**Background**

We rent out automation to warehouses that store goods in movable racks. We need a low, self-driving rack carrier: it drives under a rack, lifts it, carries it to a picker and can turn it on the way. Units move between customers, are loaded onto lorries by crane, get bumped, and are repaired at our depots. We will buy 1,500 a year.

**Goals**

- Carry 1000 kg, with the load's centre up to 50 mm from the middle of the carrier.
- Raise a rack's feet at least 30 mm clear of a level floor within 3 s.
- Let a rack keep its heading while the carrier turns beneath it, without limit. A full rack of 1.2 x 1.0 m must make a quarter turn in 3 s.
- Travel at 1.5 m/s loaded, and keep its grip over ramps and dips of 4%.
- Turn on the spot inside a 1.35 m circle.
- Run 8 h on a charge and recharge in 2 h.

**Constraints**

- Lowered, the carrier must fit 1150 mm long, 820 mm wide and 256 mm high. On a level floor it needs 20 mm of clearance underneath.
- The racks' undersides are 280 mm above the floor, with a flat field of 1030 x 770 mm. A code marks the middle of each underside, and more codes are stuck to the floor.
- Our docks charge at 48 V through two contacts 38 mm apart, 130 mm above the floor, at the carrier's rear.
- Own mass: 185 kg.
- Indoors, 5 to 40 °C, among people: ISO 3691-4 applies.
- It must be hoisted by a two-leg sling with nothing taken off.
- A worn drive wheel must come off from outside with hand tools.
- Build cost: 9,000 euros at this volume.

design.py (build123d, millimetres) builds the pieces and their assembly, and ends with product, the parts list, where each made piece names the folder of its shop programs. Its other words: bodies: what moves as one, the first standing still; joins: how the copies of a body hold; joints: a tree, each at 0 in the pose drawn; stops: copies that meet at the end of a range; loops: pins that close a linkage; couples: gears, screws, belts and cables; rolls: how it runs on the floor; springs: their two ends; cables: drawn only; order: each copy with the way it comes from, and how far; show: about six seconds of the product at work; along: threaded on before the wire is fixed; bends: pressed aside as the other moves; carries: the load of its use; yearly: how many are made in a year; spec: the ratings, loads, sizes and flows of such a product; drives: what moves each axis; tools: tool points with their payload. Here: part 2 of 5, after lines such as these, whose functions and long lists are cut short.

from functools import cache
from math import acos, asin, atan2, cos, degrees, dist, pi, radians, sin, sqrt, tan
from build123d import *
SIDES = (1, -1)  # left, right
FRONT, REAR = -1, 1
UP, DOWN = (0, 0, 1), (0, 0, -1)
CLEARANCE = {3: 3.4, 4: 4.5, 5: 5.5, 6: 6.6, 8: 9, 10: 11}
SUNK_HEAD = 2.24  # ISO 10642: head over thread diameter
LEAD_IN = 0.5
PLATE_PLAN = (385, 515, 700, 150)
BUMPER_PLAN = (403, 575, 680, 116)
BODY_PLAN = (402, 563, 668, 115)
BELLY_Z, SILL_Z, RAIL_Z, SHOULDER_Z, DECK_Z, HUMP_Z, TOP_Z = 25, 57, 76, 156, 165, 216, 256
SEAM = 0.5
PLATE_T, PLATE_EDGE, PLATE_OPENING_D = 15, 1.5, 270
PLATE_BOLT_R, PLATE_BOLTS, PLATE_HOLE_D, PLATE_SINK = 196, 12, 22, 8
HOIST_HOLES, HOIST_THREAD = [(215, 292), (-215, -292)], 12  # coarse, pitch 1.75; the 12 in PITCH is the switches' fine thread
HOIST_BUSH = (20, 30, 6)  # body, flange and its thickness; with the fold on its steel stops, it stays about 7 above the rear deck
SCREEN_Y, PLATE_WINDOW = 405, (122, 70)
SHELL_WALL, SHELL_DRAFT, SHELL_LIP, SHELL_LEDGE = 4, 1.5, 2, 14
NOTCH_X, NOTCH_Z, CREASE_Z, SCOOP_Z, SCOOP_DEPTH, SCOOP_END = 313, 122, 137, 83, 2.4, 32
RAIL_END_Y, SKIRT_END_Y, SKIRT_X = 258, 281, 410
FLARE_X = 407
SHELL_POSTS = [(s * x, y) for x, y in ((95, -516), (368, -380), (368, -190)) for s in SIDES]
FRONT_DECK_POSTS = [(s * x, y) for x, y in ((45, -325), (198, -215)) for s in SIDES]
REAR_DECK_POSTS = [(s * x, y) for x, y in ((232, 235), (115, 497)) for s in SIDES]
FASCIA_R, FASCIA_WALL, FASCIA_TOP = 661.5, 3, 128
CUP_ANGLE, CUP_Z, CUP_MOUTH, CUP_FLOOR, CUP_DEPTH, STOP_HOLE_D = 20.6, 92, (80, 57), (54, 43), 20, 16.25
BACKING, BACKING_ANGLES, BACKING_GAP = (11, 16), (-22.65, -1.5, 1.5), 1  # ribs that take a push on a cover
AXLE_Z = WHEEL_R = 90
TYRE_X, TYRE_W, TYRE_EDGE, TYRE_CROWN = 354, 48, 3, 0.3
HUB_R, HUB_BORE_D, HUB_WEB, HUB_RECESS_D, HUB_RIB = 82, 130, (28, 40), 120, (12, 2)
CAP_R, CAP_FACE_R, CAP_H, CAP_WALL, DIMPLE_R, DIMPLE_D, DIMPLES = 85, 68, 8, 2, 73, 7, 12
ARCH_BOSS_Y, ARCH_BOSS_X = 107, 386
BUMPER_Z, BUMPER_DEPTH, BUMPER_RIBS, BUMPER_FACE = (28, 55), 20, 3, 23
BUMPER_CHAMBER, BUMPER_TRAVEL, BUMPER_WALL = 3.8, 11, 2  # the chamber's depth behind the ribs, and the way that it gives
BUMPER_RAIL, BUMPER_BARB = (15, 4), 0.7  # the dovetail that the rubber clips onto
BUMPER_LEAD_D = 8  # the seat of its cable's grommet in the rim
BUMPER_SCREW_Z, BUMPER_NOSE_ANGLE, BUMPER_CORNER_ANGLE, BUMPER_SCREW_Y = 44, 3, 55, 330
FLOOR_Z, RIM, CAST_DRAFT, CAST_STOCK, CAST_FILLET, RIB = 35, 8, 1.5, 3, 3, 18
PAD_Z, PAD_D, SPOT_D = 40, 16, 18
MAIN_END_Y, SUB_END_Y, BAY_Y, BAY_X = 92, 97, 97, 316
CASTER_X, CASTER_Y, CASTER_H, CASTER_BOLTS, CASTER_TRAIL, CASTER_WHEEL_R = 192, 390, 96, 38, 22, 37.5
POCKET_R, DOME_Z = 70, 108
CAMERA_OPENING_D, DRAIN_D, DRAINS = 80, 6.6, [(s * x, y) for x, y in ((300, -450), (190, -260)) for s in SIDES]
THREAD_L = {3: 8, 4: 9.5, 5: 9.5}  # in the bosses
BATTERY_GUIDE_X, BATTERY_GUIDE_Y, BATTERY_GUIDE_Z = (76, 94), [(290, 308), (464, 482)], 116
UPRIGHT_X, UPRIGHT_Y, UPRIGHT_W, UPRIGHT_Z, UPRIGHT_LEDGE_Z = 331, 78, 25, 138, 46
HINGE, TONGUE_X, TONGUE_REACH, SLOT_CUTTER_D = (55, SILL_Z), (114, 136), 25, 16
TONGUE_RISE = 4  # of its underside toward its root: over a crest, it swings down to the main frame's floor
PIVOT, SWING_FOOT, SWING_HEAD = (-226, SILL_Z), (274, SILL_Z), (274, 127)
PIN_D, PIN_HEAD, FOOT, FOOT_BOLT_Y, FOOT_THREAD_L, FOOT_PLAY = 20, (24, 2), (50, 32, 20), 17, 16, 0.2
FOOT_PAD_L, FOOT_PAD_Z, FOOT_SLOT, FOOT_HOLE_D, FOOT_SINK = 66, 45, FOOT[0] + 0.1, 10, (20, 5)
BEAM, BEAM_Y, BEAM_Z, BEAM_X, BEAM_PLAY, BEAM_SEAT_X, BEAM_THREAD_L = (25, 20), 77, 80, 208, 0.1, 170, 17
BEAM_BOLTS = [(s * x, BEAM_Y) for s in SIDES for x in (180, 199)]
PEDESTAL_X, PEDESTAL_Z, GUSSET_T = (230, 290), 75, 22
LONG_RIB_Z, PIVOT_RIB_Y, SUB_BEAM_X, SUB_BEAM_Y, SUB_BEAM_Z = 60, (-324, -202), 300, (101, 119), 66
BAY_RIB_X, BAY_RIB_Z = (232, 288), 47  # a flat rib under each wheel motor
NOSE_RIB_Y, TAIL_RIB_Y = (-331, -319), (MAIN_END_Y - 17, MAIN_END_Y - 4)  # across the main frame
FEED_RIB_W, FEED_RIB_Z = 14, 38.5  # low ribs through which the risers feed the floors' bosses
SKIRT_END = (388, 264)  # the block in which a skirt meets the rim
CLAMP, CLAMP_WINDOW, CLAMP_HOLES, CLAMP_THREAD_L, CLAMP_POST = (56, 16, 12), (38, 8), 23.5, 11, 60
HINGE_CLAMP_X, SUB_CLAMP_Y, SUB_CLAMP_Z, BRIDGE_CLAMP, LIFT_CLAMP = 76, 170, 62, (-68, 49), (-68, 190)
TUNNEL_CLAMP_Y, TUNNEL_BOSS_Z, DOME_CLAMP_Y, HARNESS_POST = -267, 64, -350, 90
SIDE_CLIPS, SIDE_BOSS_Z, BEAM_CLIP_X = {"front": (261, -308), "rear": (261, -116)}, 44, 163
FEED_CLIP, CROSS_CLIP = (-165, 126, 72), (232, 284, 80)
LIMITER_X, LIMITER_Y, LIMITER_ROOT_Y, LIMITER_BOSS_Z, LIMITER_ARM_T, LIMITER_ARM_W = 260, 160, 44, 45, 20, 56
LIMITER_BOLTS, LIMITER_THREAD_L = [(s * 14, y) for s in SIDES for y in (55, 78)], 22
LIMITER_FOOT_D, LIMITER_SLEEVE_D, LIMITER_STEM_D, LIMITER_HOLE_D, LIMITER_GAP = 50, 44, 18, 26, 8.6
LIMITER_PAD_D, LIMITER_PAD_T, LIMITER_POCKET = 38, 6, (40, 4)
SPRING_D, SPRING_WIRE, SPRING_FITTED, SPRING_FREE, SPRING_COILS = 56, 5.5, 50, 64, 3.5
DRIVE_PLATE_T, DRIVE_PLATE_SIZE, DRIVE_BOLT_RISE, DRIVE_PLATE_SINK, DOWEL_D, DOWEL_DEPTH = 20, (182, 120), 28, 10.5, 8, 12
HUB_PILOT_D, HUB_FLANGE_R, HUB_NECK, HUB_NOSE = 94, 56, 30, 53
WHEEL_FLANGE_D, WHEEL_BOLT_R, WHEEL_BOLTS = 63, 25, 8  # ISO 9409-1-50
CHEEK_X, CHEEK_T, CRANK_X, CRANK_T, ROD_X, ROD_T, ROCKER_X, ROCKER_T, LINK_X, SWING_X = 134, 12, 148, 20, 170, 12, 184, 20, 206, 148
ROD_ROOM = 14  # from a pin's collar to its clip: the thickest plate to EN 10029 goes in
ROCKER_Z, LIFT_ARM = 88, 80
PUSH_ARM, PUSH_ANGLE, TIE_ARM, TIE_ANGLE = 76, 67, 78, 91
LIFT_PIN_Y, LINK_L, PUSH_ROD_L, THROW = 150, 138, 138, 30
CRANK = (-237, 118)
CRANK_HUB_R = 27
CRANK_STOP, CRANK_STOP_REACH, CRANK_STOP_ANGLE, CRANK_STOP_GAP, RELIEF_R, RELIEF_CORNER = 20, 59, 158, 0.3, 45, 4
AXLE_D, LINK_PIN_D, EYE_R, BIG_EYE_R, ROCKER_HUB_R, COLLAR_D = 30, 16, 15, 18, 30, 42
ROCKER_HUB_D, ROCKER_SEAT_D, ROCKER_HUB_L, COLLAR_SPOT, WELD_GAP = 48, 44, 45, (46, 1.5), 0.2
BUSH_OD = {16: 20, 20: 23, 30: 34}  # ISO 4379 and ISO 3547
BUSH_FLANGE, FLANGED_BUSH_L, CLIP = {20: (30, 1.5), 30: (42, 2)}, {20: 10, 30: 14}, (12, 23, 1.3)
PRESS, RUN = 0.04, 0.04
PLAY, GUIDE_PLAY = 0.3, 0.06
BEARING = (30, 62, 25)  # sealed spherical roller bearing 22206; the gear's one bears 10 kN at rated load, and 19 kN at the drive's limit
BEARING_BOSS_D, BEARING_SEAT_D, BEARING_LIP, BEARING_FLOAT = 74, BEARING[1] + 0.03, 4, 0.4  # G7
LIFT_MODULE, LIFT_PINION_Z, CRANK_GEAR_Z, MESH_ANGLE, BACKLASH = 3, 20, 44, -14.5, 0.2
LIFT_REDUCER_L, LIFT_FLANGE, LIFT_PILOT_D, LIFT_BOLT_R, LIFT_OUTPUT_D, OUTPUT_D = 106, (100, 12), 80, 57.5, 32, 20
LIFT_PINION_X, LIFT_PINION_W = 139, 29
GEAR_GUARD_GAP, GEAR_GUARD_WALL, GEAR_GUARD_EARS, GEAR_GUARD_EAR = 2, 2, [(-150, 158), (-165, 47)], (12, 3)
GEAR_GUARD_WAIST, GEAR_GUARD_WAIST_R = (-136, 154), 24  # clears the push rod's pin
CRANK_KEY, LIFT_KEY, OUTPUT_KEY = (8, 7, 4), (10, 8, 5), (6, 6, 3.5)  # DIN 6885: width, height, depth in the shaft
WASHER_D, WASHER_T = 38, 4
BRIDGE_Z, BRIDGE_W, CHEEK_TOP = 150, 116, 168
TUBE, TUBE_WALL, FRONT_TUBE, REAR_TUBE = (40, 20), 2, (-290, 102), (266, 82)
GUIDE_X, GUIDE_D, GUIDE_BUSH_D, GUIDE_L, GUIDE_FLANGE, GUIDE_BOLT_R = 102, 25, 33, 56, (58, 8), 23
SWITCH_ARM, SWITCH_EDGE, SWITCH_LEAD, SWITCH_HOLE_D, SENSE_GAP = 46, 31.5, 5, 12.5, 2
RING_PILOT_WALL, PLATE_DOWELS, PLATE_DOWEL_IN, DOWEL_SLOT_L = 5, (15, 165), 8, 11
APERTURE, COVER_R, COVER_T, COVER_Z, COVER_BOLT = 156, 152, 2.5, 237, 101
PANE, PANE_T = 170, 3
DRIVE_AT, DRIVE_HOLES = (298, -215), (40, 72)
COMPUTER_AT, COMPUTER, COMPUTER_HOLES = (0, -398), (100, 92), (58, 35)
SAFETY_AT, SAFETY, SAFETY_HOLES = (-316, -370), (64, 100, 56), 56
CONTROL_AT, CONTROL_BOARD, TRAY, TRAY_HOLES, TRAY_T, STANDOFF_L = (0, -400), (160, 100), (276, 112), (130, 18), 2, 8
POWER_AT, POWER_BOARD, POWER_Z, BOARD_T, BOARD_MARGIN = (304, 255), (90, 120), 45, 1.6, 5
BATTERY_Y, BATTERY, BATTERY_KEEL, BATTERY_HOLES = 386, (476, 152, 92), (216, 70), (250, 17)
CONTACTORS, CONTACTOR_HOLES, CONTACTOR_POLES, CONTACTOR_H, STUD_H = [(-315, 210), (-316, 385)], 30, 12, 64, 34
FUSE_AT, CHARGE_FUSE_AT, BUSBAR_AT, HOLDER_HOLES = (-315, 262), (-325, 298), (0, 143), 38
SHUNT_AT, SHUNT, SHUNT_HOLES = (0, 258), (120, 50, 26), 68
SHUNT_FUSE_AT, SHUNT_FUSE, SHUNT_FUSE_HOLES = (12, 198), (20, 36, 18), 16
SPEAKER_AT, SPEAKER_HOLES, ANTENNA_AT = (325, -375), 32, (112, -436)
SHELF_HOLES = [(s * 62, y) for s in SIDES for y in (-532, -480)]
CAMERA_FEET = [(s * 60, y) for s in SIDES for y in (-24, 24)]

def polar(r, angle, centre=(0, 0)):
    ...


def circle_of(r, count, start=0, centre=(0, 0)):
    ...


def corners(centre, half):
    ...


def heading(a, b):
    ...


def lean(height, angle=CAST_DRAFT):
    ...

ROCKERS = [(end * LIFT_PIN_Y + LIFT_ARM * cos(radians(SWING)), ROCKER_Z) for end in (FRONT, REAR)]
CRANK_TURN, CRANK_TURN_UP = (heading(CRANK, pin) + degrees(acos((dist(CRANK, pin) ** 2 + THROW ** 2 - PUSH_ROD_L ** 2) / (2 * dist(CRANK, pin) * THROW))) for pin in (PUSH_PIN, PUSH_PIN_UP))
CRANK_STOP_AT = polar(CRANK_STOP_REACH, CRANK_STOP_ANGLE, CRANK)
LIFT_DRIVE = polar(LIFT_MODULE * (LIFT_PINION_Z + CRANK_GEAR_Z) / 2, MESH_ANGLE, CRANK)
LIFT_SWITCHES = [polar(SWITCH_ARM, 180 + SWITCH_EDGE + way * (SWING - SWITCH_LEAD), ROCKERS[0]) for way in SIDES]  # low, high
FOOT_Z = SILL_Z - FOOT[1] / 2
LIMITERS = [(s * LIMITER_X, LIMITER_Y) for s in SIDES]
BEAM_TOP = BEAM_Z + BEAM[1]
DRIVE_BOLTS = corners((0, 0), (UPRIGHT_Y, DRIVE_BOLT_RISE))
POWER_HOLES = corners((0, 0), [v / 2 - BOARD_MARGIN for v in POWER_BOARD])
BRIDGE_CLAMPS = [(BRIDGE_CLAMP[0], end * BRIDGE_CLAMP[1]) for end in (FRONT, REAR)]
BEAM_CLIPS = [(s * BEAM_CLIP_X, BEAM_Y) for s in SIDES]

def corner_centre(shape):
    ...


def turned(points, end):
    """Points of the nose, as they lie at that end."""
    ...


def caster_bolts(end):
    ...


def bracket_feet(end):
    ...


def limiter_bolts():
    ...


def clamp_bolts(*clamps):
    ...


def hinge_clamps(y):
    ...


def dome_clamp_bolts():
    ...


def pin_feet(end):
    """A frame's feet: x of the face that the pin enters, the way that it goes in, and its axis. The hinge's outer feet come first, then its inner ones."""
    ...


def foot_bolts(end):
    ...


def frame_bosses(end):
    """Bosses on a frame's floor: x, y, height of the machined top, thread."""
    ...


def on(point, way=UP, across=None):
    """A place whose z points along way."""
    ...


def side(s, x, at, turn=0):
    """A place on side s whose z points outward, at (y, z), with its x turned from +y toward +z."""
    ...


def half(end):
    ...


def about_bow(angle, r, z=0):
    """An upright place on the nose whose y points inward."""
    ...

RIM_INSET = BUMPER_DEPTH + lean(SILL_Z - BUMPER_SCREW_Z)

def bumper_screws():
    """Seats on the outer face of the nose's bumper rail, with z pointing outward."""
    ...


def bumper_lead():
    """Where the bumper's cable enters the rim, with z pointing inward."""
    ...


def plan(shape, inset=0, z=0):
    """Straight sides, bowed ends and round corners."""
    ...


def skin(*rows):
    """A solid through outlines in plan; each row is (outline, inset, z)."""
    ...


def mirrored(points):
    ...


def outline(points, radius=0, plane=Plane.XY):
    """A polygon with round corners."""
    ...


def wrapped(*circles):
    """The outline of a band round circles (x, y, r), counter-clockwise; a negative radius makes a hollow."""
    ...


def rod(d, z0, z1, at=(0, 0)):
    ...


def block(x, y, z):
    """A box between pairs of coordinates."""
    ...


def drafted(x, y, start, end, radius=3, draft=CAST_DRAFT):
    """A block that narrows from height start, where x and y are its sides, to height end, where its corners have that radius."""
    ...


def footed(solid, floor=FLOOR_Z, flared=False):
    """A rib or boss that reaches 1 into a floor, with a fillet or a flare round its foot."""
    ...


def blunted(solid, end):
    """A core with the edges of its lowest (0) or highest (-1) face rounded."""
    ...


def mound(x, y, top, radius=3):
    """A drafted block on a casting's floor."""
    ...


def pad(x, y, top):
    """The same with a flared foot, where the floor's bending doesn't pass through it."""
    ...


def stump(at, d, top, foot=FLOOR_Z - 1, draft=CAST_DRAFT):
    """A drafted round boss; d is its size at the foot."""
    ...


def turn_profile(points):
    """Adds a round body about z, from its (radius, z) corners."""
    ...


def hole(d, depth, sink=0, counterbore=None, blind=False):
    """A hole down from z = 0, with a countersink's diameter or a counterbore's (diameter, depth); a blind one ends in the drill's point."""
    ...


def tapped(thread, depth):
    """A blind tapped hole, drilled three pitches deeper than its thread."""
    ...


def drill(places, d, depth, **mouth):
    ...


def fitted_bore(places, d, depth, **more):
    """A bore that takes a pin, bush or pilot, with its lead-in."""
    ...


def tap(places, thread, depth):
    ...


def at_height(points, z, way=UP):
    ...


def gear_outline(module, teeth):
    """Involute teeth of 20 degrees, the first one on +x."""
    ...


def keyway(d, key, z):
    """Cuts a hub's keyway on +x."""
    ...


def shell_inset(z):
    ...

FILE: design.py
@cache
def bumper_path():
    with BuildSketch() as sketch:
        add(plan(BUMPER_PLAN))
        split(bisect_by=Plane.XZ.offset(SKIRT_END_Y + SEAM))
    return Wire(sketch.edges().sort_by(Axis.Y)[:-1])


def bumper_point(inset, z):
    """A corner of a section at the start of the bumper's path."""
    return ((BUMPER_PLAN[0] - inset) * (1 if bumper_path().position_at(0).X > 0 else -1), z)


def on_rim(z):
    return bumper_point(BUMPER_DEPTH + lean(SILL_Z - z), z)


def dovetail(room=0):
    """The rail's section from its lower heel to its upper one; room is the gap over the screws' heads."""
    (h, t), z = BUMPER_RAIL, BUMPER_SCREW_Z
    return [on_rim(z - h / 2 + BUMPER_BARB), *(bumper_point(RIM_INSET - t - room, z + e * h / 2) for e in (-1, 1)), on_rim(z + h / 2 - BUMPER_BARB)]


def make_bumper_rail():
    with BuildPart() as part:
        with BuildSketch(Plane.XZ.offset(SKIRT_END_Y + SEAM)):
            with BuildLine():
                Polyline(*dovetail(), close=True)
            make_face()
        sweep(path=bumper_path())
        drill(bumper_screws(), CLEARANCE[5], BUMPER_RAIL[1] + 1, sink=5 * SUNK_HEAD)
        drill([bumper_lead() * Pos(0, 0, 1)], CLEARANCE[5], BUMPER_RAIL[1] + 2)
    return part.part


def make_bumper():
    """A ribbed safety edge with a hollow chamber; it clips over its rail and hides the screws."""
    (low, high), pitch = BUMPER_Z, BUMPER_FACE / BUMPER_RIBS
    valleys = [bumper_point(2.6 if 0 < k < BUMPER_RIBS else 4, low + k * pitch) for k in range(BUMPER_RIBS + 1)]
    with BuildPart() as part:
        with BuildSketch(Plane.XZ.offset(SKIRT_END_Y + SEAM)):
            with BuildLine():
                Polyline(valleys[0], on_rim(low), *dovetail(PLAY), on_rim(high), bumper_point(11, high), valleys[-1])
                for a, b in zip(valleys, valleys[1:]):
                    ThreePointArc(a, bumper_point(0.2, (a[1] + b[1]) / 2), b)
            make_face()
            with Locations(bumper_point(BUMPER_CHAMBER + BUMPER_TRAVEL / 2, low + BUMPER_FACE / 2)):
                Rectangle(BUMPER_TRAVEL, BUMPER_FACE - 2 * BUMPER_WALL, mode=Mode.SUBTRACT)
        sweep(path=bumper_path())
    return part.part


def plate_dowels():
    return [polar(PLATE_BOLT_R, angle) for angle in PLATE_DOWELS]


def top_plate_blank():
    with BuildSketch() as sketch:
        add(plan(PLATE_PLAN))
        Circle(PLATE_OPENING_D / 2, mode=Mode.SUBTRACT)
        with Locations((0, SCREEN_Y)):
            RectangleRounded(*PLATE_WINDOW, 3, mode=Mode.SUBTRACT)
    return sketch.sketch


def dowel_slot(grow=0):
    """It points at the other dowel, and takes up the errors of both pitches and the heat."""
    with BuildSketch() as sketch:
        with Locations(plate_dowels()[1]):
            SlotOverall(DOWEL_SLOT_L + 2 * grow, DOWEL_SLIP_D + 2 * grow, rotation=heading(*plate_dowels()))
    return sketch.sketch


def make_top_plate():
    with BuildPart() as part:
        extrude(top_plate_blank(), PLATE_T, dir=UP)
        chamfer(part.faces().sort_by(Axis.Z)[-1].outer_wire().edges(), PLATE_EDGE)
        drill(at_height(circle_of(PLATE_BOLT_R, PLATE_BOLTS), PLATE_T), CLEARANCE[10], PLATE_T, counterbore=(PLATE_HOLE_D, PLATE_SINK))
        fitted_bore(at_height(HOIST_HOLES, 0, DOWN), HOIST_BUSH[0], PLATE_T)
        fitted_bore(at_height(plate_dowels()[:1], 0, DOWN), DOWEL_SLIP_D, PLATE_DOWEL_IN + 1, blind=True)
        extrude(dowel_slot(), PLATE_DOWEL_IN + 1, dir=UP, mode=Mode.SUBTRACT)
        extrude(dowel_slot(LEAD_IN), LEAD_IN, dir=UP, taper=45, mode=Mode.SUBTRACT)
    return part.part


def make_hoist_bush():
    """Pressed into the plate from below; its flange bears on the underside, at z = 0, and takes the eye bolt's pull."""
    (d, flange, t), bore, top = HOIST_BUSH, HOIST_THREAD / 2, PLATE_T - LEAD_IN
    body = (d + PRESS) / 2
    with BuildPart() as part:
        turn_profile([(bore, -t), (flange / 2, -t), (flange / 2, 0), (body, 0), (body, top - LEAD_IN), (body - LEAD_IN, top), (bore, top)])
    return part.part


def camera_cover_blank():
    with BuildSketch() as sketch:
        Circle(COVER_R)
        RectangleRounded(APERTURE, APERTURE, 6, mode=Mode.SUBTRACT)
    return sketch.sketch


def make_camera_cover():
    with BuildPart() as part:
        extrude(camera_cover_blank(), COVER_T, dir=UP)
        drill(at_height(corners((0, 0), (COVER_BOLT, COVER_BOLT)), COVER_T), CLEARANCE[3], COVER_T, sink=3 * SUNK_HEAD)
    return part.part


def make_camera_pane():
    return panel((PANE, PANE), 8, [], PANE_T)


# ---- Frame castings

def lower_rim():
    return skin((BUMPER_PLAN, BUMPER_DEPTH + lean(SILL_Z - BELLY_Z), BELLY_Z), (BUMPER_PLAN, BUMPER_DEPTH, SILL_Z))


def frame_tray(end, start, stock):
    """What both frames share: floor, rim, skirts, corner rails and caster pockets."""
    rail_top, inside = RAIL_Z - SEAM, BUMPER_DEPTH + RIM
    casters = [(s * CASTER_X, end * CASTER_Y) for s in SIDES]
    with BuildPart() as rails:
        add(skin((BODY_PLAN, 1, SILL_Z), (BODY_PLAN, 1 + lean(rail_top - SILL_Z), rail_top)))
        add(skin((BODY_PLAN, RIM + 1.5, SILL_Z + 7), (BODY_PLAN, RIM + 1, RAIL_Z)), mode=Mode.SUBTRACT)
        add(drafted((-450, 450), (end * (RAIL_END_Y + 1), end * 600), SILL_Z, RAIL_Z), mode=Mode.INTERSECT)
        add(drafted((-NOTCH_X - 0.5, NOTCH_X + 0.5), (0, end * 600), RAIL_Z, SILL_Z), mode=Mode.SUBTRACT)
    with BuildPart() as room:
        add(skin((BUMPER_PLAN, inside + lean(SILL_Z - FLOOR_Z), FLOOR_Z), (BUMPER_PLAN, inside - lean(RAIL_Z - SILL_Z), RAIL_Z)))
        add(drafted((-450, 450), (end * (start + RIM), end * 600), RAIL_Z, FLOOR_Z), mode=Mode.INTERSECT)
        add(drafted((RIM - SKIRT_X, SKIRT_X - RIM), (end * (start + RIM), end * (RAIL_END_Y - RIM)), RAIL_Z, FLOOR_Z))
    with BuildPart() as part:
        add(lower_rim())
        add(block((-450, 450), (end * RAIL_END_Y, end * 600), (0, TOP_Z)), mode=Mode.INTERSECT)
        add([drafted((-SKIRT_X, SKIRT_X), (end * (start if end == REAR else 0), end * SKIRT_END_Y), SILL_Z, BELLY_Z, 1), *rails.solids()])
        if end == FRONT:
            add(drafted((-450, 450), (-start + 0.5, -600), BELLY_Z, RAIL_Z), mode=Mode.INTERSECT)
        add(blunted(room.solid(), 0), mode=Mode.SUBTRACT)
        add([footed(stump(at, 2 * (POCKET_R + RIM + lean(CASTER_H - FLOOR_Z)), DOME_Z + stock)) for at in casters])
        pockets = [stump(at, 2 * (POCKET_R + lean(CASTER_H - BELLY_Z)), CASTER_H - stock, BELLY_Z) for at in casters]
        add([blunted(pocket, -1) if stock else pocket for pocket in pockets], mode=Mode.SUBTRACT)
    return part.part


def pocket_core(s, end):
    """A rib that meets a caster pocket ends here, inside its wall."""
    return stump((s * CASTER_X, end * CASTER_Y), 2 * POCKET_R + RIM, DOME_Z, BELLY_Z)


def foot_pads(end):
    return [pad((x, x + way * FOOT[2]), (y - FOOT_PAD_L / 2, y + FOOT_PAD_L / 2), FOOT_PAD_Z) for x, way, (y, z) in pin_feet(end)]


def foot_slots(end):
    """The slot across each pad: its x and y."""
    return [((x - way, x + way * (FOOT[2] + 1)), (y - FOOT_SLOT / 2, y + FOOT_SLOT / 2)) for x, way, (y, z) in pin_feet(end)]


def bosses(end, stock):
    """Those of the arches stand in the wall of the wheel bay, and need no flare."""
    plain = [(y, stump((x, y), PAD_D + lean(2 * (top - FLOOR_Z)), top + stock)) for x, y, top, thread in frame_bosses(end)]
    return [boss if abs(y) == ARCH_BOSS_Y else footed(boss, flared=True) for y, boss in plain]


def upright(s, y):
    """A post for a drive plate."""
    return drafted((s * (UPRIGHT_X - 36), s * (UPRIGHT_X + CAST_STOCK + 2)), (y - UPRIGHT_W / 2 - 2, y + UPRIGHT_W / 2 + 2), BELLY_Z, UPRIGHT_Z, 1)


def gusset(s, y, thickness, steps):
    """A web from an upright toward the middle; steps are the corners (x, z) of its upper edge."""
    with BuildPart() as part:
        add(mound((s * steps[-1][0], s * (UPRIGHT_X - 20)), (y - thickness / 2, y + thickness / 2), UPRIGHT_Z - 10))
        edge = [(0, BELLY_Z), (UPRIGHT_X, BELLY_Z), (UPRIGHT_X, UPRIGHT_Z), (UPRIGHT_X - 32, UPRIGHT_Z - 12), *steps, (0, steps[-1][1])]
        extrude(outline([(s * x, z) for x, z in edge], plane=Plane.XZ), 100, both=True, mode=Mode.INTERSECT)
    return part.part


def gussets(s):
    """The rear one carries a pedestal, and the shoulder and seat of the axle beam, all with their stock."""
    inner, outer, pedestal, seat = PEDESTAL_X[0] - 2, PEDESTAL_X[1] + 3, PEDESTAL_Z + CAST_STOCK, BEAM_Z + CAST_STOCK
    steps = [(outer, pedestal), (inner, pedestal), (inner - 2, BEAM_TOP), (BEAM_X - 2, BEAM_TOP), (BEAM_X - 3, seat), (BEAM_SEAT_X, seat)]
    return [gusset(s, -UPRIGHT_Y, 16, [(outer, PEDESTAL_Z), (190, 39)]), gusset(s, BEAM_Y, GUSSET_T, steps)]


def bay_ties(s):
    """They lead a limiter's moment forward: a flat rib from its pedestal to the long rib, and a web from the front upright into the wall of the wheel bay."""
    web = drafted((s * (BAY_X - RIM), s * (UPRIGHT_X + CAST_STOCK + 2)), (-BAY_Y - RIM / 2, -UPRIGHT_Y), BELLY_Z, SILL_Z, 1)
    return [mound([s * x for x in BAY_RIB_X], (-UPRIGHT_Y, BEAM_Y), BAY_RIB_Z), web]


def backing_places():
    """Where the backing ribs stand on the floor, with y inward: in the rim, behind the stop button's cup, and at the sides."""
    back = FASCIA_R - FASCIA_WALL
    return ([about_bow(angle, back) for angle in BACKING_ANGLES], [about_bow(CUP_ANGLE, back - CUP_DEPTH + SEAM) * Pos(s * 20, 0) for s in SIDES],
            [Pos(s * (FLARE_X - SHELL_WALL), -225) * Rot(0, 0, s * 90) for s in SIDES])


def backing_ribs():
    """A push on the fascia, the stop button or a shell's lower edge ends on these ribs of the nose."""
    across, (x, y) = (-BACKING[0] / 2, BACKING[0] / 2), corner_centre(BODY_PLAN)
    rib = lambda top: pad(across, (BACKING_GAP, BACKING_GAP + BACKING[1]), top)
    ear = drafted(across, (BACKING_GAP, BACKING[0]), SILL_Z + 3, RAIL_Z + 10)
    (rim, cup, sides), wall = backing_places(), SHELL_WALL + shell_inset(RAIL_Z)
    in_rim = rib(CUP_Z + 5) & block((-BACKING[1], BACKING[1]), (0, 2 * BACKING[1]), (0, TOP_Z))
    ribs = [in_rim.moved(place) for place in rim]
    for s, at_cup, at_side in zip(SIDES, cup, sides):
        ribs += [rib(CUP_Z + 14).moved(at_cup), rib(SILL_Z + 9).moved(at_side)]
        ribs += [ear.moved(Pos(s * x, along - y) * Rot(0, 0, s * angle) * Pos(0, wall - BODY_PLAN[3])) for along, angle in ((40, 90), (0, 62))]
    return ribs


def both_sides(*ways):
    return [[(s * x, y) for x, y in way] for way in ways for s in SIDES]


def nose_ways():
    """The feed ribs that both frames have, as chains of points: along the bow, and beside each skirt."""
    (rim, cup, sides), (nose_post, _, side_post) = backing_places(), SHELL_POSTS[::2]
    (fascia_foot, arch_foot), (outer_shelf, inner_shelf) = bracket_feet(FRONT)[::2], SHELF_HOLES[:2]
    key_rib, bow_rib, side_rib = (tuple((place * Pos(0, BACKING[1])).position)[:2] for place in (rim[0], rim[2], sides[0]))
    cup_rib = tuple((cup[0] * Pos(0, BACKING[1] / 2)).position)[:2]
    ways = both_sides([inner_shelf, outer_shelf, bow_rib], [outer_shelf, nose_post, fascia_foot], [side_rib, side_post, arch_foot])
    return [*ways, [fascia_foot, cup_rib], [bracket_feet(FRONT)[1], key_rib]]


def main_ways():
    """The main frame's own: from the pads of hinge and drives, and from its ribs."""
    (camera_x, camera_y), (_, corner_post, side_post), (clamp_in, clamp_out) = CAMERA_FEET[1], SHELL_POSTS[::2], clamp_bolts((HINGE_CLAMP_X, TUNNEL_CLAMP_Y))[::-1]
    drive, computer = corners(DRIVE_AT, DRIVE_HOLES), corners(COMPUTER_AT, COMPUTER_HOLES)
    ways = both_sides([(foot_bolts(FRONT)[0][0], camera_y), (camera_x, camera_y)], [(camera_x, sum(TAIL_RIB_Y) / 2), (camera_x, -camera_y)], [clamp_out, clamp_in],
                      [(computer[1][0], sum(NOSE_RIB_Y) / 2), computer[1], SHELF_HOLES[1]], [drive[0], DRIVE_AT, drive[1]], [FRONT_DECK_POSTS[2], DRIVE_AT, side_post],
                      [(SIDE_CLIPS["rear"][0], -UPRIGHT_Y), SIDE_CLIPS["rear"], drive[2], DRIVE_AT, drive[3], SIDE_CLIPS["front"]])
    for s, (x, y), reach in zip(SIDES, (SPEAKER_AT, SAFETY_AT), (SPEAKER_HOLES, SAFETY_HOLES)):
        ways += [[(x, DRIVE_AT[1]), (x, y - reach)], [(x, corner_post[1]), (s * corner_post[0], corner_post[1])]]
    return ways


def sub_ways():
    """The sub-frame's own: from the tongues, the limiters' bosses and the skirts' ends."""
    ears = lambda at, reach: [(at[0] + s * reach, at[1]) for s in SIDES]
    tongue_x, clamp, clip = sum(TONGUE_X) / 2, (HINGE_CLAMP_X - CLAMP_HOLES, SUB_CLAMP_Y), CROSS_CLIP[:2]
    (corner_post, side_post), power = [(x, -y) for x, y in SHELL_POSTS[2::2]], [(POWER_AT[0] + x, POWER_AT[1] + y) for x, y in POWER_HOLES]
    inner, outer = zip(ears(CONTACTORS[0], CONTACTOR_HOLES), ears(FUSE_AT, HOLDER_HOLES), ears(CHARGE_FUSE_AT, HOLDER_HOLES), ears(CONTACTORS[1], CONTACTOR_HOLES))
    ways = both_sides([(tongue_x, SUB_CLAMP_Y), clamp, ears(BUSBAR_AT, HOLDER_HOLES)[0]], [(tongue_x, SHUNT_AT[1]), ears(SHUNT_AT, SHUNT_HOLES)[0]],
                      [LIMITERS[0], REAR_DECK_POSTS[0], clip], [SKIRT_END, side_post])
    ways += [[clamp, *ears(SHUNT_FUSE_AT, SHUNT_FUSE_HOLES)], [LIMITERS[0], power[3]], [clip, power[2]], [side_post, power[1]], [SKIRT_END, power[0], corner_post]]
    return ways + [[LIMITERS[1], *inner], [(-SKIRT_END[0], SKIRT_END[1]), *outer[1:], (-corner_post[0], corner_post[1])], [(-side_post[0], side_post[1]), outer[0]]]


def feed_ribs(end):
    """Low, flat ribs with flared sides. They tie the floor's bosses to a riser, or to a rib or pad that one feeds."""
    ways = [turned(way, end) for way in nose_ways()] + (main_ways() if end == FRONT else sub_ways())
    flare = FEED_RIB_Z - FLOOR_Z + 1
    rib = lambda length: drafted((-flare, length + flare), (-FEED_RIB_W / 2 - flare, FEED_RIB_W / 2 + flare), FLOOR_Z - 1, FEED_RIB_Z, draft=45)
    return [rib(dist(a, b)).moved(Pos(*a) * Rot(0, 0, heading(a, b))) for way in ways for a, b in zip(way, way[1:])]


def frame_cuts(end):
    """Upright faces that an end mill cuts: x of the face, the side that the cutter is on, its path's ends in y, and the depth's z."""
    if end == FRONT:
        cuts = [(UPRIGHT_X, 1, (e * UPRIGHT_Y - 16, e * UPRIGHT_Y + 16), UPRIGHT_LEDGE_Z) for e in SIDES]
    else:
        cuts = [(x, way, (HINGE[0] - TONGUE_REACH, MAIN_END_Y - 4), FLOOR_Z + 1) for x, way in zip(TONGUE_X, (-1, 1))]
    return [(s * x, s * way, y, z) for s in SIDES for x, way, y, z in cuts]


def frame_flats():
    """Level faces on the main frame's rear gussets: x, y and z of each."""
    return [((s * x0, s * x1), (LIMITER_ROOT_Y, MAIN_END_Y), z) for s in SIDES for x0, x1, z in ((BEAM_SEAT_X - 2, BEAM_X, BEAM_Z), (*PEDESTAL_X, PEDESTAL_Z))]


def side_holes(end):
    """Holes that are drilled in a jig, all from the outside: place, diameter, depth and kind."""
    holes = [(half(end) * place * Pos(0, 0, SEAM - BUMPER_RAIL[1]), 5, RIM + 2 * SEAM, "tap through") for place in bumper_screws()]
    holes.append((half(end) * bumper_lead() * on((0, 0, -1), DOWN), BUMPER_LEAD_D, RIM + 2, "plain"))
    for s in SIDES:
        if end == FRONT:
            holes += [(side(s, UPRIGHT_X, (y, AXLE_Z + z)), 10, 20, "tap") for y, z in DRIVE_BOLTS]
            holes += [(side(s, UPRIGHT_X, (e * UPRIGHT_Y, AXLE_Z)), DOWEL_D, DOWEL_DEPTH, "dowel") for e in SIDES]
        else:
            holes.append((side(s, TONGUE_X[1], HINGE), BUSH_OD[PIN_D], TONGUE_X[1] - TONGUE_X[0], "ream"))
    return holes


def top_holes(end):
    """Tapped holes from above: x, y, z of the face, thread, depth, and whether it runs through."""
    holes = [(x, y, top, thread, THREAD_L[thread], False) for x, y, top, thread in frame_bosses(end)]
    dome = DOME_Z - CASTER_H
    if end == FRONT:
        holes += [(*p, DOME_Z, 4, dome, True) for p in corners((0, -CASTER_Y), TRAY_HOLES)] + [(*p, DOME_Z, 5, dome, True) for p in dome_clamp_bolts()]
        holes += [(*p, BEAM_Z, 8, BEAM_THREAD_L, False) for p in BEAM_BOLTS] + [(*p, PEDESTAL_Z, 10, LIMITER_THREAD_L, False) for p in limiter_bolts()]
    else:
        holes += [(*p, DOME_Z, 6, dome, True) for p in corners((0, BATTERY_Y), BATTERY_HOLES)]
        holes += [(*p, LIMITER_BOSS_Z, 10, LIMITER_BOSS_Z - BELLY_Z, True) for p in LIMITERS]
    return holes


def cooling_pads():
    """The servo drives lie on these: x and y of each."""
    return [((s * DRIVE_AT[0] - 30, s * DRIVE_AT[0] + 30), (DRIVE_AT[1] - 60, DRIVE_AT[1] + 60)) for s in SIDES]


def pedestal(s, stock):
    return pad((s * (PEDESTAL_X[0] + 1), s * (PEDESTAL_X[1] - 1)), (LIMITER_ROOT_Y, MAIN_END_Y - 3.5), PEDESTAL_Z + stock)

@cache
def main_frame_casting(stock):
    with BuildPart() as part:
        add(frame_tray(FRONT, BAY_Y, stock))
        # The floor runs on between the wheels, to carry the drive units and the hinge
        add(drafted((RIM - BAY_X, BAY_X - RIM), (-BAY_Y - 3 * RIM, 0), RAIL_Z, FLOOR_Z), mode=Mode.SUBTRACT)
        add(drafted((-BAY_X, BAY_X), (-BAY_Y - 12, MAIN_END_Y), BELLY_Z, FLOOR_Z))
        ribs = [mound((-246, 246), (-58, -46), SILL_Z - 4), mound((-76, 76), TAIL_RIB_Y, SILL_Z),
                mound((-160, 160), NOSE_RIB_Y, RAIL_Z - 6).cut(*(pocket_core(s, FRONT) for s in SIDES))]
        for s in SIDES:
            ribs += [mound((s * 232, s * 244), (-350, -52), LONG_RIB_Z).cut(pocket_core(s, FRONT)), mound((s * 80, s * 90), (-325, -52), PAD_Z + 2), mound((s * 78, s * 92), PIVOT_RIB_Y, LONG_RIB_Z)]
            ribs += [*(upright(s, e * UPRIGHT_Y) for e in SIDES), *gussets(s), pedestal(s, stock), *bay_ties(s)]
        add([*ribs, *foot_pads(FRONT), *(pad(x, y, PAD_Z + stock) for x, y in cooling_pads()), *bosses(FRONT, stock)])
        add(backing_ribs())
        add(feed_ribs(FRONT))
        add(stump((0, 0), CAMERA_OPENING_D, PAD_Z, BELLY_Z, -CAST_DRAFT), mode=Mode.SUBTRACT)
    return part.part


def tongue(s):
    """The sub-frame's arm between the hinge's feet, clear of the main frame's floor, and the rib behind it."""
    x = (s * (TONGUE_X[0] - CAST_STOCK), s * (TONGUE_X[1] + CAST_STOCK))
    y, z, r, wall = *HINGE, BIG_EYE_R, SUB_END_Y + RIM / 2
    with BuildPart() as part:
        with BuildSketch(Plane.YZ):
            with BuildLine():
                Polyline((y, z - r), (wall, z - r + TONGUE_RISE), (wall, FLOOR_Z - 1), (350, FLOOR_Z - 1), (335, SILL_Z - 7), (205, SILL_Z - 7), (140, z + r - 2), (y, z + r))
                ThreePointArc((y, z + r), (y - r, z), (y, z - r))
            make_face()
        extrude(amount=200, both=True)
        sides = drafted(x, (0, 400), z, z + r + 1).fuse(drafted(x, (0, wall + 3), z, FLOOR_Z - 1) & block((-200, 200), (0, wall), (0, z)),
                                                      drafted((x[0] - s * lean(z - FLOOR_Z + 1), x[1] + s * lean(z - FLOOR_Z + 1)), (0, 400), FLOOR_Z - 1, z) & block((-200, 200), (wall, 400), (0, z)))
        add(sides, mode=Mode.INTERSECT)
        add(pocket_core(s, REAR), mode=Mode.SUBTRACT)
    return part.part


@cache
def sub_frame_casting(stock):
    with BuildPart() as part:
        add(frame_tray(REAR, SUB_END_Y, stock))
        ribs = [mound((-125, 125), (290, 302), SILL_Z - 3), *(footed(stump(at, LIMITER_FOOT_D + 2, LIMITER_BOSS_Z + stock)) for at in LIMITERS)]
        ribs.append(mound((-SUB_BEAM_X, SUB_BEAM_X), SUB_BEAM_Y, SUB_BEAM_Z))
        for s in SIDES:
            ribs += [tongue(s), *(pad([s * x for x in BATTERY_GUIDE_X], y, BATTERY_GUIDE_Z) for y in BATTERY_GUIDE_Y)]
        add([*ribs, *foot_pads(REAR), *bosses(REAR, stock)])
        add([rib.moved(half(REAR)) for rib in backing_ribs()])
        add(feed_ribs(REAR))
        # Two dishes in the floor clear the lowered rockers' eyes over a crest
        add([drafted((s * (ROCKER_X - 6), s * (LINK_X + ROD_T + 6)), (LIFT_PIN_Y - 20, LIFT_PIN_Y + 22), FLOOR_Z + 1, FLOOR_Z - 3, draft=30) for s in SIDES], mode=Mode.SUBTRACT)
    return part.part


def frame(end, casting):
    with BuildPart() as part:
        add(casting)
        cuts = []
        for x, way, (y0, y1), z in frame_cuts(end):
            with BuildSketch(Plane((x + way * SLOT_CUTTER_D / 2, (y0 + y1) / 2, z)), mode=Mode.PRIVATE) as path:
                SlotCenterToCenter(y1 - y0, SLOT_CUTTER_D, rotation=90)
            cuts.append(Solid.extrude(path.sketch.face(), (0, 0, UPRIGHT_Z)))
        cuts += [Solid.make_cylinder(SPOT_D / 2, UPRIGHT_Z, Plane((x, y, top))) for x, y, top, thread in frame_bosses(end)]
        cuts += [block(x, y, (z, UPRIGHT_Z)) for x, y, z in frame_flats() if end == FRONT] + [block(x, y, (FOOT_Z, SILL_Z)) for x, y in foot_slots(end)]
        add(cuts, mode=Mode.SUBTRACT)
        holes = [hole(CLEARANCE[8], DOME_Z - CASTER_H, sink=8 * SUNK_HEAD).moved(Pos(*p, DOME_Z)) for p in caster_bolts(end)]
        holes += [hole(DRAIN_D, FLOOR_Z - BELLY_Z).moved(Pos(*p, FLOOR_Z)) for p in turned(DRAINS, end)]
        holes += [hole(FOOT_HOLE_D, FOOT_Z - BELLY_Z, counterbore=FOOT_SINK).moved(place) for place in at_height(foot_bolts(end), BELLY_Z, DOWN)]
        holes += [(hole if through else tapped)(thread, depth).moved(Pos(x, y, z)) for x, y, z, thread, depth, through in top_holes(end)]
        for place, d, depth, kind in side_holes(end):
            mouth = d + 2 * LEAD_IN if kind in ("ream", "dowel") else 0
            holes.append((tapped(d, depth) if kind == "tap" else hole(d, depth, mouth, blind=kind == "dowel")).moved(place))
        add(holes, mode=Mode.SUBTRACT)
    return part.part


def make_main_frame():
    return frame(FRONT, main_frame_casting(0))


def make_sub_frame():
    return frame(REAR, sub_frame_casting(0))


# ---- Axle beam, hinge and limiter

def beam_threads():
    """For the cables' clamps and clips."""
    return at_height([*clamp_bolts(*hinge_clamps(0)), *((x, 0) for x, y in BEAM_CLIPS)], BEAM[1])


def make_axle_beam():
    with BuildPart() as part:
        Box(2 * BEAM_X - BEAM_PLAY, *BEAM, align=(Align.CENTER, Align.CENTER, Align.MIN))
        chamfer(part.edges().filter_by(Axis.Y).group_by(Axis.Z)[0], 2 * LEAD_IN)
        drill(at_height([(x, 0) for x, y in BEAM_BOLTS], BEAM[1]), CLEARANCE[8], BEAM[1])
        tap(beam_threads(), 5, CLAMP_THREAD_L)
    return part.part


def foot_threads():
    return [on((e * FOOT_BOLT_Y, -FOOT[1] / 2, FOOT[2] / 2), (0, -1, 0)) for e in SIDES]


def make_pin_foot():
    with BuildPart() as part:
        Box(*FOOT, align=(Align.CENTER, Align.CENTER, Align.MIN))
        fitted_bore(at_height([(0, 0)], 0, DOWN), PIN_D, FOOT[2])
        tap(foot_threads(), 8, FOOT_THREAD_L)
    return part.part


def frame_pin(length):
    """Pressed through its foot as far as its head, which bears on z = 0."""
    (head, t), seat, journal = PIN_HEAD, (PIN_D + PRESS) / 2, (PIN_D - RUN) / 2
    with BuildPart() as part:
        turn_profile([(0, -t), (head / 2, -t), (head / 2, 0), (seat, 0), (seat, FOOT[2] - 1), (journal, FOOT[2] - 1), (journal, length - 1), (journal - 1, length), (0, length)])
    return part.part


def make_hinge_pin():
    return frame_pin(pin_feet(FRONT)[0][0] - pin_feet(FRONT)[2][0] + FOOT[2])


def make_pivot_pin():
    return frame_pin(FOOT[2] + BUSH_FLANGE[PIN_D][1] + CHEEK_T)


LIMITER_TOP, PAD_PROUD = PEDESTAL_Z + LIMITER_ARM_T, LIMITER_PAD_T - LIMITER_POCKET[1]
LOWER_STOP_Z, UPPER_STOP_Z = PEDESTAL_Z - PAD_PROUD - LIMITER_GAP, LIMITER_TOP + PAD_PROUD + LIMITER_GAP
SPRING_TOP = LIMITER_TOP + SPRING_FITTED


def limiter_arm_blank():
    with BuildSketch() as sketch:
        with Locations((0, LIMITER_ROOT_Y - LIMITER_Y)):
            RectangleRounded(LIMITER_ARM_W, LIMITER_Y - LIMITER_ROOT_Y + LIMITER_ARM_W / 2, 8, align=(Align.CENTER, Align.MIN))
        Circle(LIMITER_HOLE_D / 2, mode=Mode.SUBTRACT)
    return sketch.sketch


def limiter_arm_holes():
    return [(x, y - LIMITER_Y) for x, y in LIMITER_BOLTS]


def make_limiter_arm():
    """A pad stands out of a pocket on each face; once it is squashed, post or cap lands on the steel round it."""
    with BuildPart() as part:
        extrude(limiter_arm_blank(), LIMITER_ARM_T, dir=UP)
        drill(at_height(limiter_arm_holes(), LIMITER_ARM_T), CLEARANCE[10], LIMITER_ARM_T)
        drill([on((0, 0, LIMITER_ARM_T)), on((0, 0, 0), DOWN)], *LIMITER_POCKET)
    return part.part


def make_limiter_post():
    """Its foot is the lower stop."""
    bore, foot, stem = CLEARANCE[10] / 2, LIMITER_FOOT_D / 2, LIMITER_STEM_D / 2
    seat, top = LOWER_STOP_Z - LIMITER_BOSS_Z, UPPER_STOP_Z - LIMITER_BOSS_Z
    with BuildPart() as part:
        turn_profile([(bore, 0), (foot, 0), (foot, seat), (stem, seat), (stem, top - LEAD_IN), (stem - LEAD_IN, top), (bore, top)])
    return part.part


def make_limiter_cap():
    """Its flange, at z = 0, seats the spring; its sleeve is the upper stop."""
    bore, sleeve, length = CLEARANCE[10] / 2, LIMITER_SLEEVE_D / 2, SPRING_TOP - UPPER_STOP_Z
    with BuildPart() as part:
        turn_profile([(bore, -WASHER_T), (SPRING_D / 2, -WASHER_T), (SPRING_D / 2, 0), (sleeve, 0), (sleeve, length - LEAD_IN), (sleeve - LEAD_IN, length), (bore, length)])
    return part.part


def ring(inner_d, outer_d, length):
    with BuildPart() as part:
        with BuildSketch():
            Circle(outer_d / 2)
            Circle(inner_d / 2, mode=Mode.SUBTRACT)
        extrude(amount=length)
    return part.part


def make_limiter_pad():
    return ring(LIMITER_HOLE_D, LIMITER_PAD_D, LIMITER_PAD_T)


def make_limiter_spring():
    return ring(SPRING_D - 2 * SPRING_WIRE, SPRING_D, SPRING_FITTED)


# ---- Drive units

HUB_BOLTS = circle_of(HUB_FLANGE_R, 6)
DRIVE_DOWELS = [(s * UPRIGHT_Y, 0) for s in SIDES]
WHEEL_BOLT_POINTS = circle_of(WHEEL_BOLT_R, WHEEL_BOLTS, 22.5)
WHEEL_MOTOR_X, DOWEL_SLIP_D = UPRIGHT_X - HUB_NECK, DOWEL_D + 0.03
HUB_SEAT = UPRIGHT_X + HUB_NOSE - TYRE_X  # where the reducer's flange meets the hub, from the tyre's inner face


def drive_plate_outline():
    (w, h), ledge = DRIVE_PLATE_SIZE, UPRIGHT_LEDGE_Z + SEAM - AXLE_Z
    return outline(mirrored([(40, -h / 2), (62, ledge), (w / 2, ledge), (w / 2, -ledge), (40, h / 2)]), 6)


def drive_plate_slot(grow=0):
    """One dowel places the plate by a hole; the other clocks it by this slot, which takes up the errors of both pitches."""
    with BuildSketch() as sketch:
        with Locations(DRIVE_DOWELS[1]):
            SlotOverall(DOWEL_SLOT_L + 2 * grow, DOWEL_SLIP_D + 2 * grow)
    return sketch.sketch


def make_drive_plate():
    with BuildPart() as part:
        extrude(drive_plate_outline(), DRIVE_PLATE_T, dir=UP)
        fitted_bore(at_height([(0, 0)], 0, DOWN), HUB_PILOT_D, DRIVE_PLATE_T)
        drill(at_height(HUB_BOLTS, DRIVE_PLATE_T), CLEARANCE[6], DRIVE_PLATE_T)
        drill(at_height(DRIVE_BOLTS, DRIVE_PLATE_T), CLEARANCE[10], DRIVE_PLATE_T, counterbore=(18, DRIVE_PLATE_SINK))
        fitted_bore(at_height(DRIVE_DOWELS[:1], 0, DOWN), DOWEL_SLIP_D, DRIVE_PLATE_T)
        extrude(drive_plate_slot(), DRIVE_PLATE_T, dir=UP, mode=Mode.SUBTRACT)
        extrude(drive_plate_slot(LEAD_IN), LEAD_IN, dir=UP, taper=45, mode=Mode.SUBTRACT)
    return part.part


def rim_line():
    """Where tyre and hub meet; the rib keys the tyre against the scrub of turning on the spot."""
    width, height = HUB_RIB
    return [(HUB_R + r, TYRE_W / 2 + z) for z, r in mirrored([(-TYRE_W / 2, 0), (-width / 2 - height, 0), (-width / 2, height)])]


def make_wheel_hub():
    (inner, outer), bore, pilot, recess = HUB_WEB, HUB_BORE_D / 2, WHEEL_FLANGE_D / 2, HUB_RECESS_D / 2
    with BuildPart() as part:
        turn_profile([(10, HUB_SEAT), (pilot, HUB_SEAT), (pilot, inner + LEAD_IN), (pilot + LEAD_IN, inner), (bore, inner), (bore, 0), *rim_line(),
                      (recess, TYRE_W), (recess, outer), (10, outer)])
        drill(at_height(WHEEL_BOLT_POINTS, outer), CLEARANCE[6], outer - HUB_SEAT)
        tap(at_height(circle_of(DIMPLE_R, 4), TYRE_W), 3, 9)
    return part.part


def make_tyre():
    with BuildPart() as part:
        turn_profile([(WHEEL_R - TYRE_EDGE, 0), (WHEEL_R - TYRE_CROWN, TYRE_EDGE), (WHEEL_R, TYRE_W / 2), (WHEEL_R - TYRE_CROWN, TYRE_W - TYRE_EDGE),
                      (WHEEL_R - TYRE_EDGE, TYRE_W), *reversed(rim_line())])
    return part.part


# ---- Carrier and lift

# A cheek arches over the axle beam and the cables
CHEEK_OUTLINE = [(-300, CHEEK_TOP), (-314, 154), (-314, 84), (-246, 39), (-92, 42), (-72, 62), (-40, 62), (10, 128), (120, 128), (202, 56), (294, 56), (294, 146), (110, CHEEK_TOP)]
LIFT_BOLTS = circle_of(LIFT_BOLT_R, 4, 45, LIFT_DRIVE)
GUIDE_BOLTS = circle_of(GUIDE_BOLT_R, 4, 45)
BOSS_X = CRANK_X - 1 - BEARING[2] - BEARING_LIP


def bored_plate(blank, bores, thickness):
    """A flat piece with fitted bores, each (middle, diameter)."""
    with BuildPart() as part:
        extrude(blank, thickness, dir=UP)
        for at, d in bores:
            fitted_bore(at_height([at], thickness), d, thickness)
    return part.part


def cheek_blank():
    with BuildSketch() as sketch:
        add(outline(CHEEK_OUTLINE, 12))
        with Locations(CRANK):
            Circle(BEARING_BOSS_D / 2 + WELD_GAP, mode=Mode.SUBTRACT)
    return sketch.sketch


def motor_cheek_blank():
    with BuildSketch() as sketch:
        add(cheek_blank())
        with Locations(CRANK_STOP_AT):
            RectangleRounded(*[CRANK_STOP + 2 * WELD_GAP] * 2, 0.5, rotation=CRANK_STOP_ANGLE, mode=Mode.SUBTRACT)
    return sketch.sketch


def switch_cheek_blank():
    with BuildSketch() as sketch:
        add(cheek_blank())
        with Locations(LIFT_SWITCHES):
            Circle(SWITCH_HOLE_D / 2, mode=Mode.SUBTRACT)
    return sketch.sketch


def cheek_bores():
    return [(PIVOT, BUSH_OD[PIN_D]), (SWING_HEAD, LINK_PIN_D)]


def cheek_seats(bores, z, way):
    """Cuts a cheek's seats from its outer face. The axles' collars bear on spot faces, which take out the errors of plate and weld."""
    for at, d in bores:
        fitted_bore(at_height([at], z, way), d, CHEEK_T)
    drill(at_height(ROCKERS, z, way), *COLLAR_SPOT)
    fitted_bore(at_height(ROCKERS, z - way[2] * COLLAR_SPOT[1], way), AXLE_D, CHEEK_T)


def make_motor_cheek():
    with BuildPart() as part:
        extrude(motor_cheek_blank(), CHEEK_T, dir=UP)
        cheek_seats([*cheek_bores(), (LIFT_DRIVE, LIFT_PILOT_D)], CHEEK_T, UP)
        drill(at_height(LIFT_BOLTS, CHEEK_T), CLEARANCE[8], CHEEK_T, sink=8 * SUNK_HEAD)
        drill(at_height(GEAR_GUARD_EARS, CHEEK_T), 4, CHEEK_T)
    return part.part


def make_switch_cheek():
    with BuildPart() as part:
        extrude(switch_cheek_blank(), CHEEK_T, dir=UP)
        cheek_seats(cheek_bores(), 0, DOWN)
    return part.part


def make_crank_stop():
    with BuildPart() as part:
        Box(CRANK_STOP, CRANK_STOP, CRANK_X + CRANK_T - CHEEK_X, align=(Align.CENTER, Align.CENTER, Align.MIN))
    return part.part


def bridge_blank():
    with BuildSketch() as sketch:
        Rectangle(2 * CHEEK_X, BRIDGE_W)
        RectangleRounded(128, 80, 20, mode=Mode.SUBTRACT)
    return sketch.sketch


def make_bridge():
    with BuildPart() as part:
        extrude(bridge_blank(), CHEEK_T, dir=UP)
        fitted_bore(at_height([(s * GUIDE_X, 0) for s in SIDES], CHEEK_T), GUIDE_BUSH_D, CHEEK_T)
        drill(at_height([(s * GUIDE_X + x, y) for s in SIDES for x, y in GUIDE_BOLTS], CHEEK_T), 6, CHEEK_T)
        drill(at_height(clamp_bolts(*BRIDGE_CLAMPS), CHEEK_T), 5, CHEEK_T)
    return part.part


def make_cross_tube():
    with BuildPart() as part:
        with BuildSketch(Plane.YZ):
            RectangleRounded(*TUBE, 2 * TUBE_WALL)
            offset(amount=-TUBE_WALL, mode=Mode.SUBTRACT)
        extrude(amount=CHEEK_X, both=True)
    return part.part


def make_bearing_boss():
    seat, outer, top = BEARING_SEAT_D / 2, BEARING_BOSS_D / 2, BEARING_LIP + BEARING[2]
    with BuildPart() as part:
        turn_profile([(seat - 4, 0), (outer, 0), (outer, top), (seat + LEAD_IN, top), (seat, top - LEAD_IN), (seat, BEARING_LIP), (seat - 4, BEARING_LIP)])
    return part.part


SHAFT_SHOULDER, SHAFT_END, SHAFT_D, KEY_L = BOSS_X + BEARING_LIP, CRANK_X + CRANK_T, BEARING[0] + 0.01, 17
CRANK_BORE, CRANK_HUB_D, LIFT_PINION_BORE = BEARING[0] - PRESS, 38, LIFT_OUTPUT_D - PRESS


def make_crank_shaft():
    r = SHAFT_D / 2
    with BuildPart() as part:
        turn_profile([(z, x) for x, z in mirrored([(SHAFT_END, 0), (SHAFT_END, r - 1), (SHAFT_END - 1, r), (SHAFT_SHOULDER, r), (SHAFT_SHOULDER, 17.5)])])
        with BuildSketch(Plane.YZ.offset(BEARING[0] / 2 - CRANK_KEY[2])):
            with Locations([(0, s * (CRANK_X + CRANK_T / 2)) for s in SIDES]):
                SlotOverall(KEY_L, CRANK_KEY[0], rotation=90)
        extrude(amount=CRANK_KEY[1], mode=Mode.SUBTRACT)
    return part.part


def crank_features():
    """The hub that bears on the bearing, the bore with its keyway, and the seat of the crank pin."""
    add(rod(CRANK_HUB_D, -1, 0))
    drill(at_height([(0, 0)], CRANK_T), CRANK_BORE, CRANK_T + 1, sink=CRANK_BORE + 2 * LEAD_IN)
    drill(at_height([(-THROW, 0)], CRANK_T), LINK_PIN_D, CRANK_T + 1)
    keyway(BEARING[0], CRANK_KEY, (-1, CRANK_T))


def crank_outline():
    return wrapped((0, 0, CRANK_HUB_R), (-THROW, 0, BIG_EYE_R))


def make_crank():
    with BuildPart() as part:
        extrude(crank_outline(), CRANK_T, dir=UP)
        crank_features()
    return part.part


RELIEF_ANGLES = [CRANK_STOP_ANGLE - turn + 180 for turn in (CRANK_TURN, CRANK_TURN_UP)]  # where the stop stands on the gear, with the lift down and up


def gear_relief():
    """The way of the stop block round the gear; both its ends lie flat against the block."""
    reach, aside, middle = CRANK_STOP_REACH + CRANK_STOP, CRANK_STOP / 2 + CRANK_STOP_GAP, sum(RELIEF_ANGLES) / 2
    ends = [[polar(r, angle + way * degrees(asin(aside / r))) for angle, way in zip(RELIEF_ANGLES, (-1, 1))] for r in (RELIEF_R, reach)]
    with BuildSketch() as sketch:
        with BuildLine():
            for r, (a, b) in zip((RELIEF_R, reach), ends):
                ThreePointArc(a, polar(r, middle), b)
            for a, b in zip(*ends):
                Line(a, b)
        make_face()
        fillet(sketch.vertices(), RELIEF_CORNER)
    return sketch.sketch


def make_crank_gear():
    with BuildPart() as part:
        extrude(gear_outline(LIFT_MODULE, CRANK_GEAR_Z), CRANK_T, dir=UP)
        extrude(gear_relief(), CRANK_T, dir=UP, mode=Mode.SUBTRACT)
        crank_features()
    return part.part


def make_lift_pinion():
    """Shrunk onto the reducer's shaft, over its key."""
    with BuildPart() as part:
        extrude(gear_outline(LIFT_MODULE, LIFT_PINION_Z), LIFT_PINION_W, dir=UP)
        fitted_bore(at_height([(0, 0)], 0, DOWN), LIFT_PINION_BORE, LIFT_PINION_W)
        keyway(LIFT_OUTPUT_D, LIFT_KEY, (0, LIFT_PINION_W))
    return part.part


GEAR_GUARD_H = CRANK_X + CRANK_T + SEAM - CHEEK_X - CHEEK_T


def gear_guard_form(wall):
    """The band round both gears, as a solid on the cheek's face; wall is 0 for its inside. It keeps cables out, and the open-gear grease in."""
    large, small = (LIFT_MODULE * (teeth + 2) / 2 + GEAR_GUARD_GAP + wall for teeth in (CRANK_GEAR_Z, LIFT_PINION_Z))
    return Solid.extrude_taper(wrapped((*CRANK, large), (*LIFT_DRIVE, small), (*GEAR_GUARD_WAIST, wall - GEAR_GUARD_WAIST_R)).face(), (0, 0, GEAR_GUARD_H), 1)


def make_gear_guard():
    ear_w, ear_t = GEAR_GUARD_EAR
    with BuildPart() as part:
        with BuildSketch():
            for ear in GEAR_GUARD_EARS:
                SlotCenterPoint(polar(ear_w, heading(ear, CRANK), ear), ear, ear_w)
        extrude(amount=ear_t)
        add(gear_guard_form(GEAR_GUARD_WALL))
        add(gear_guard_form(0), mode=Mode.SUBTRACT)
        drill(at_height(GEAR_GUARD_EARS, ear_t), CLEARANCE[4], ear_t)
    return part.part


# Along an axle, only turned lengths and spot faces add up
ROCKER_HUB_X, COLLAR_X = ROCKER_X + ROCKER_T - ROCKER_HUB_L, CHEEK_X + CHEEK_T - COLLAR_SPOT[1]
AXLE_END = ROCKER_X + ROCKER_T + BUSH_FLANGE[AXLE_D][1] + PLAY
COLLAR_L = ROCKER_HUB_X - BUSH_FLANGE[AXLE_D][1] - PLAY - COLLAR_X


def make_rocker_axle():
    r = (AXLE_D - RUN) / 2
    with BuildPart() as part:
        turn_profile([(z, x) for x, z in mirrored([(AXLE_END, 0), (AXLE_END, r - 1), (AXLE_END - 1, r)])])
        tap([on((0, 0, s * AXLE_END), (0, 0, s)) for s in SIDES], 8, 16)
    return part.part


def make_axle_collar():
    with BuildPart() as part:
        Cylinder(COLLAR_D / 2, COLLAR_L, align=(Align.CENTER, Align.CENTER, Align.MIN))
        fitted_bore(at_height([(0, 0)], COLLAR_L), AXLE_D, COLLAR_L)
        drill([on((COLLAR_D / 2, 0, COLLAR_L / 2), (1, 0, 0))], 6, COLLAR_D / 2)
    return part.part


def make_end_washer():
    return ring(CLEARANCE[8], WASHER_D, WASHER_T)


def rocker_holes():
    return [(at, LINK_PIN_D) for at in ((LIFT_ARM, 0), polar(PUSH_ARM, -PUSH_ANGLE), polar(TIE_ARM, -TIE_ANGLE))]


def rocker_blank():
    """The hollow in its back passes the wheel motor's corner."""
    eye = EYE_R + 2
    with BuildSketch() as sketch:
        add(wrapped((0, 0, ROCKER_HUB_R), (-42, -47, -30), (*polar(TIE_ARM, -TIE_ANGLE), eye), (*polar(PUSH_ARM, -PUSH_ANGLE), eye), (52, -35, -14), (LIFT_ARM, 0, eye)))
        Circle(ROCKER_SEAT_D / 2 + WELD_GAP, mode=Mode.SUBTRACT)
    return sketch.sketch


def make_rocker():
    return bored_plate(rocker_blank(), rocker_holes(), ROCKER_T)


def make_rocker_hub():
    """Welded into the rocker, it sets two bushes far enough apart for the couple of link and rods."""
    bore, outer, seat, shoulder, end = BUSH_OD[AXLE_D] / 2, ROCKER_HUB_D / 2, ROCKER_SEAT_D / 2, ROCKER_HUB_L - ROCKER_T, ROCKER_HUB_L
    with BuildPart() as part:
        turn_profile([(bore, LEAD_IN), (bore + LEAD_IN, 0), (outer, 0), (outer, shoulder), (seat, shoulder), (seat, end - LEAD_IN), (seat - LEAD_IN, end),
                      (bore + LEAD_IN, end), (bore, end - LEAD_IN)])
    return part.part


def link_layout(length, far_pin=LINK_PIN_D):
    """Outline and bush seats of a rod with two eyes."""
    blank = wrapped((0, 0, EYE_R), (length, 0, EYE_R if far_pin == LINK_PIN_D else BIG_EYE_R))
    return blank, [((0, 0), BUSH_OD[LINK_PIN_D]), ((length, 0), BUSH_OD[far_pin])]


LINKS = {"Push rod": (PUSH_ROD_L,), "Tie rod": (2 * LIFT_PIN_Y,), "Lift link": (LINK_L,), "Swing link": (dist(SWING_HEAD, SWING_FOOT), PIN_D)}


def make_push_rod():
    return bored_plate(*link_layout(*LINKS["Push rod"]), ROD_T)


def make_tie_rod():
    return bored_plate(*link_layout(*LINKS["Tie rod"]), ROD_T)


def make_lift_link():
    return bored_plate(*link_layout(*LINKS["Lift link"]), ROD_T)


def make_swing_link():
    return bored_plate(*link_layout(*LINKS["Swing link"]), ROD_T)


CLIP_Z = 1 + ROD_ROOM


def link_pin_profile():
    """Pressed in below z = 0 as far as its collar; an E-clip keeps the rod on its journal."""
    seat, journal, groove, end = (LINK_PIN_D + PRESS) / 2, (LINK_PIN_D - RUN) / 2, CLIP[0] / 2, CLIP_Z + 4
    return [(0, 1 - ROCKER_T), (seat - 1, 1 - ROCKER_T), (seat, 2 - ROCKER_T), (seat, 0), (10, 0), (10, 1), (journal, 1), (journal, CLIP_Z), (groove, CLIP_Z),
            (groove, CLIP_Z + CLIP[2] + 0.05), (journal, CLIP_Z + CLIP[2] + 0.05), (journal, end - LEAD_IN), (journal - LEAD_IN, end), (0, end)]
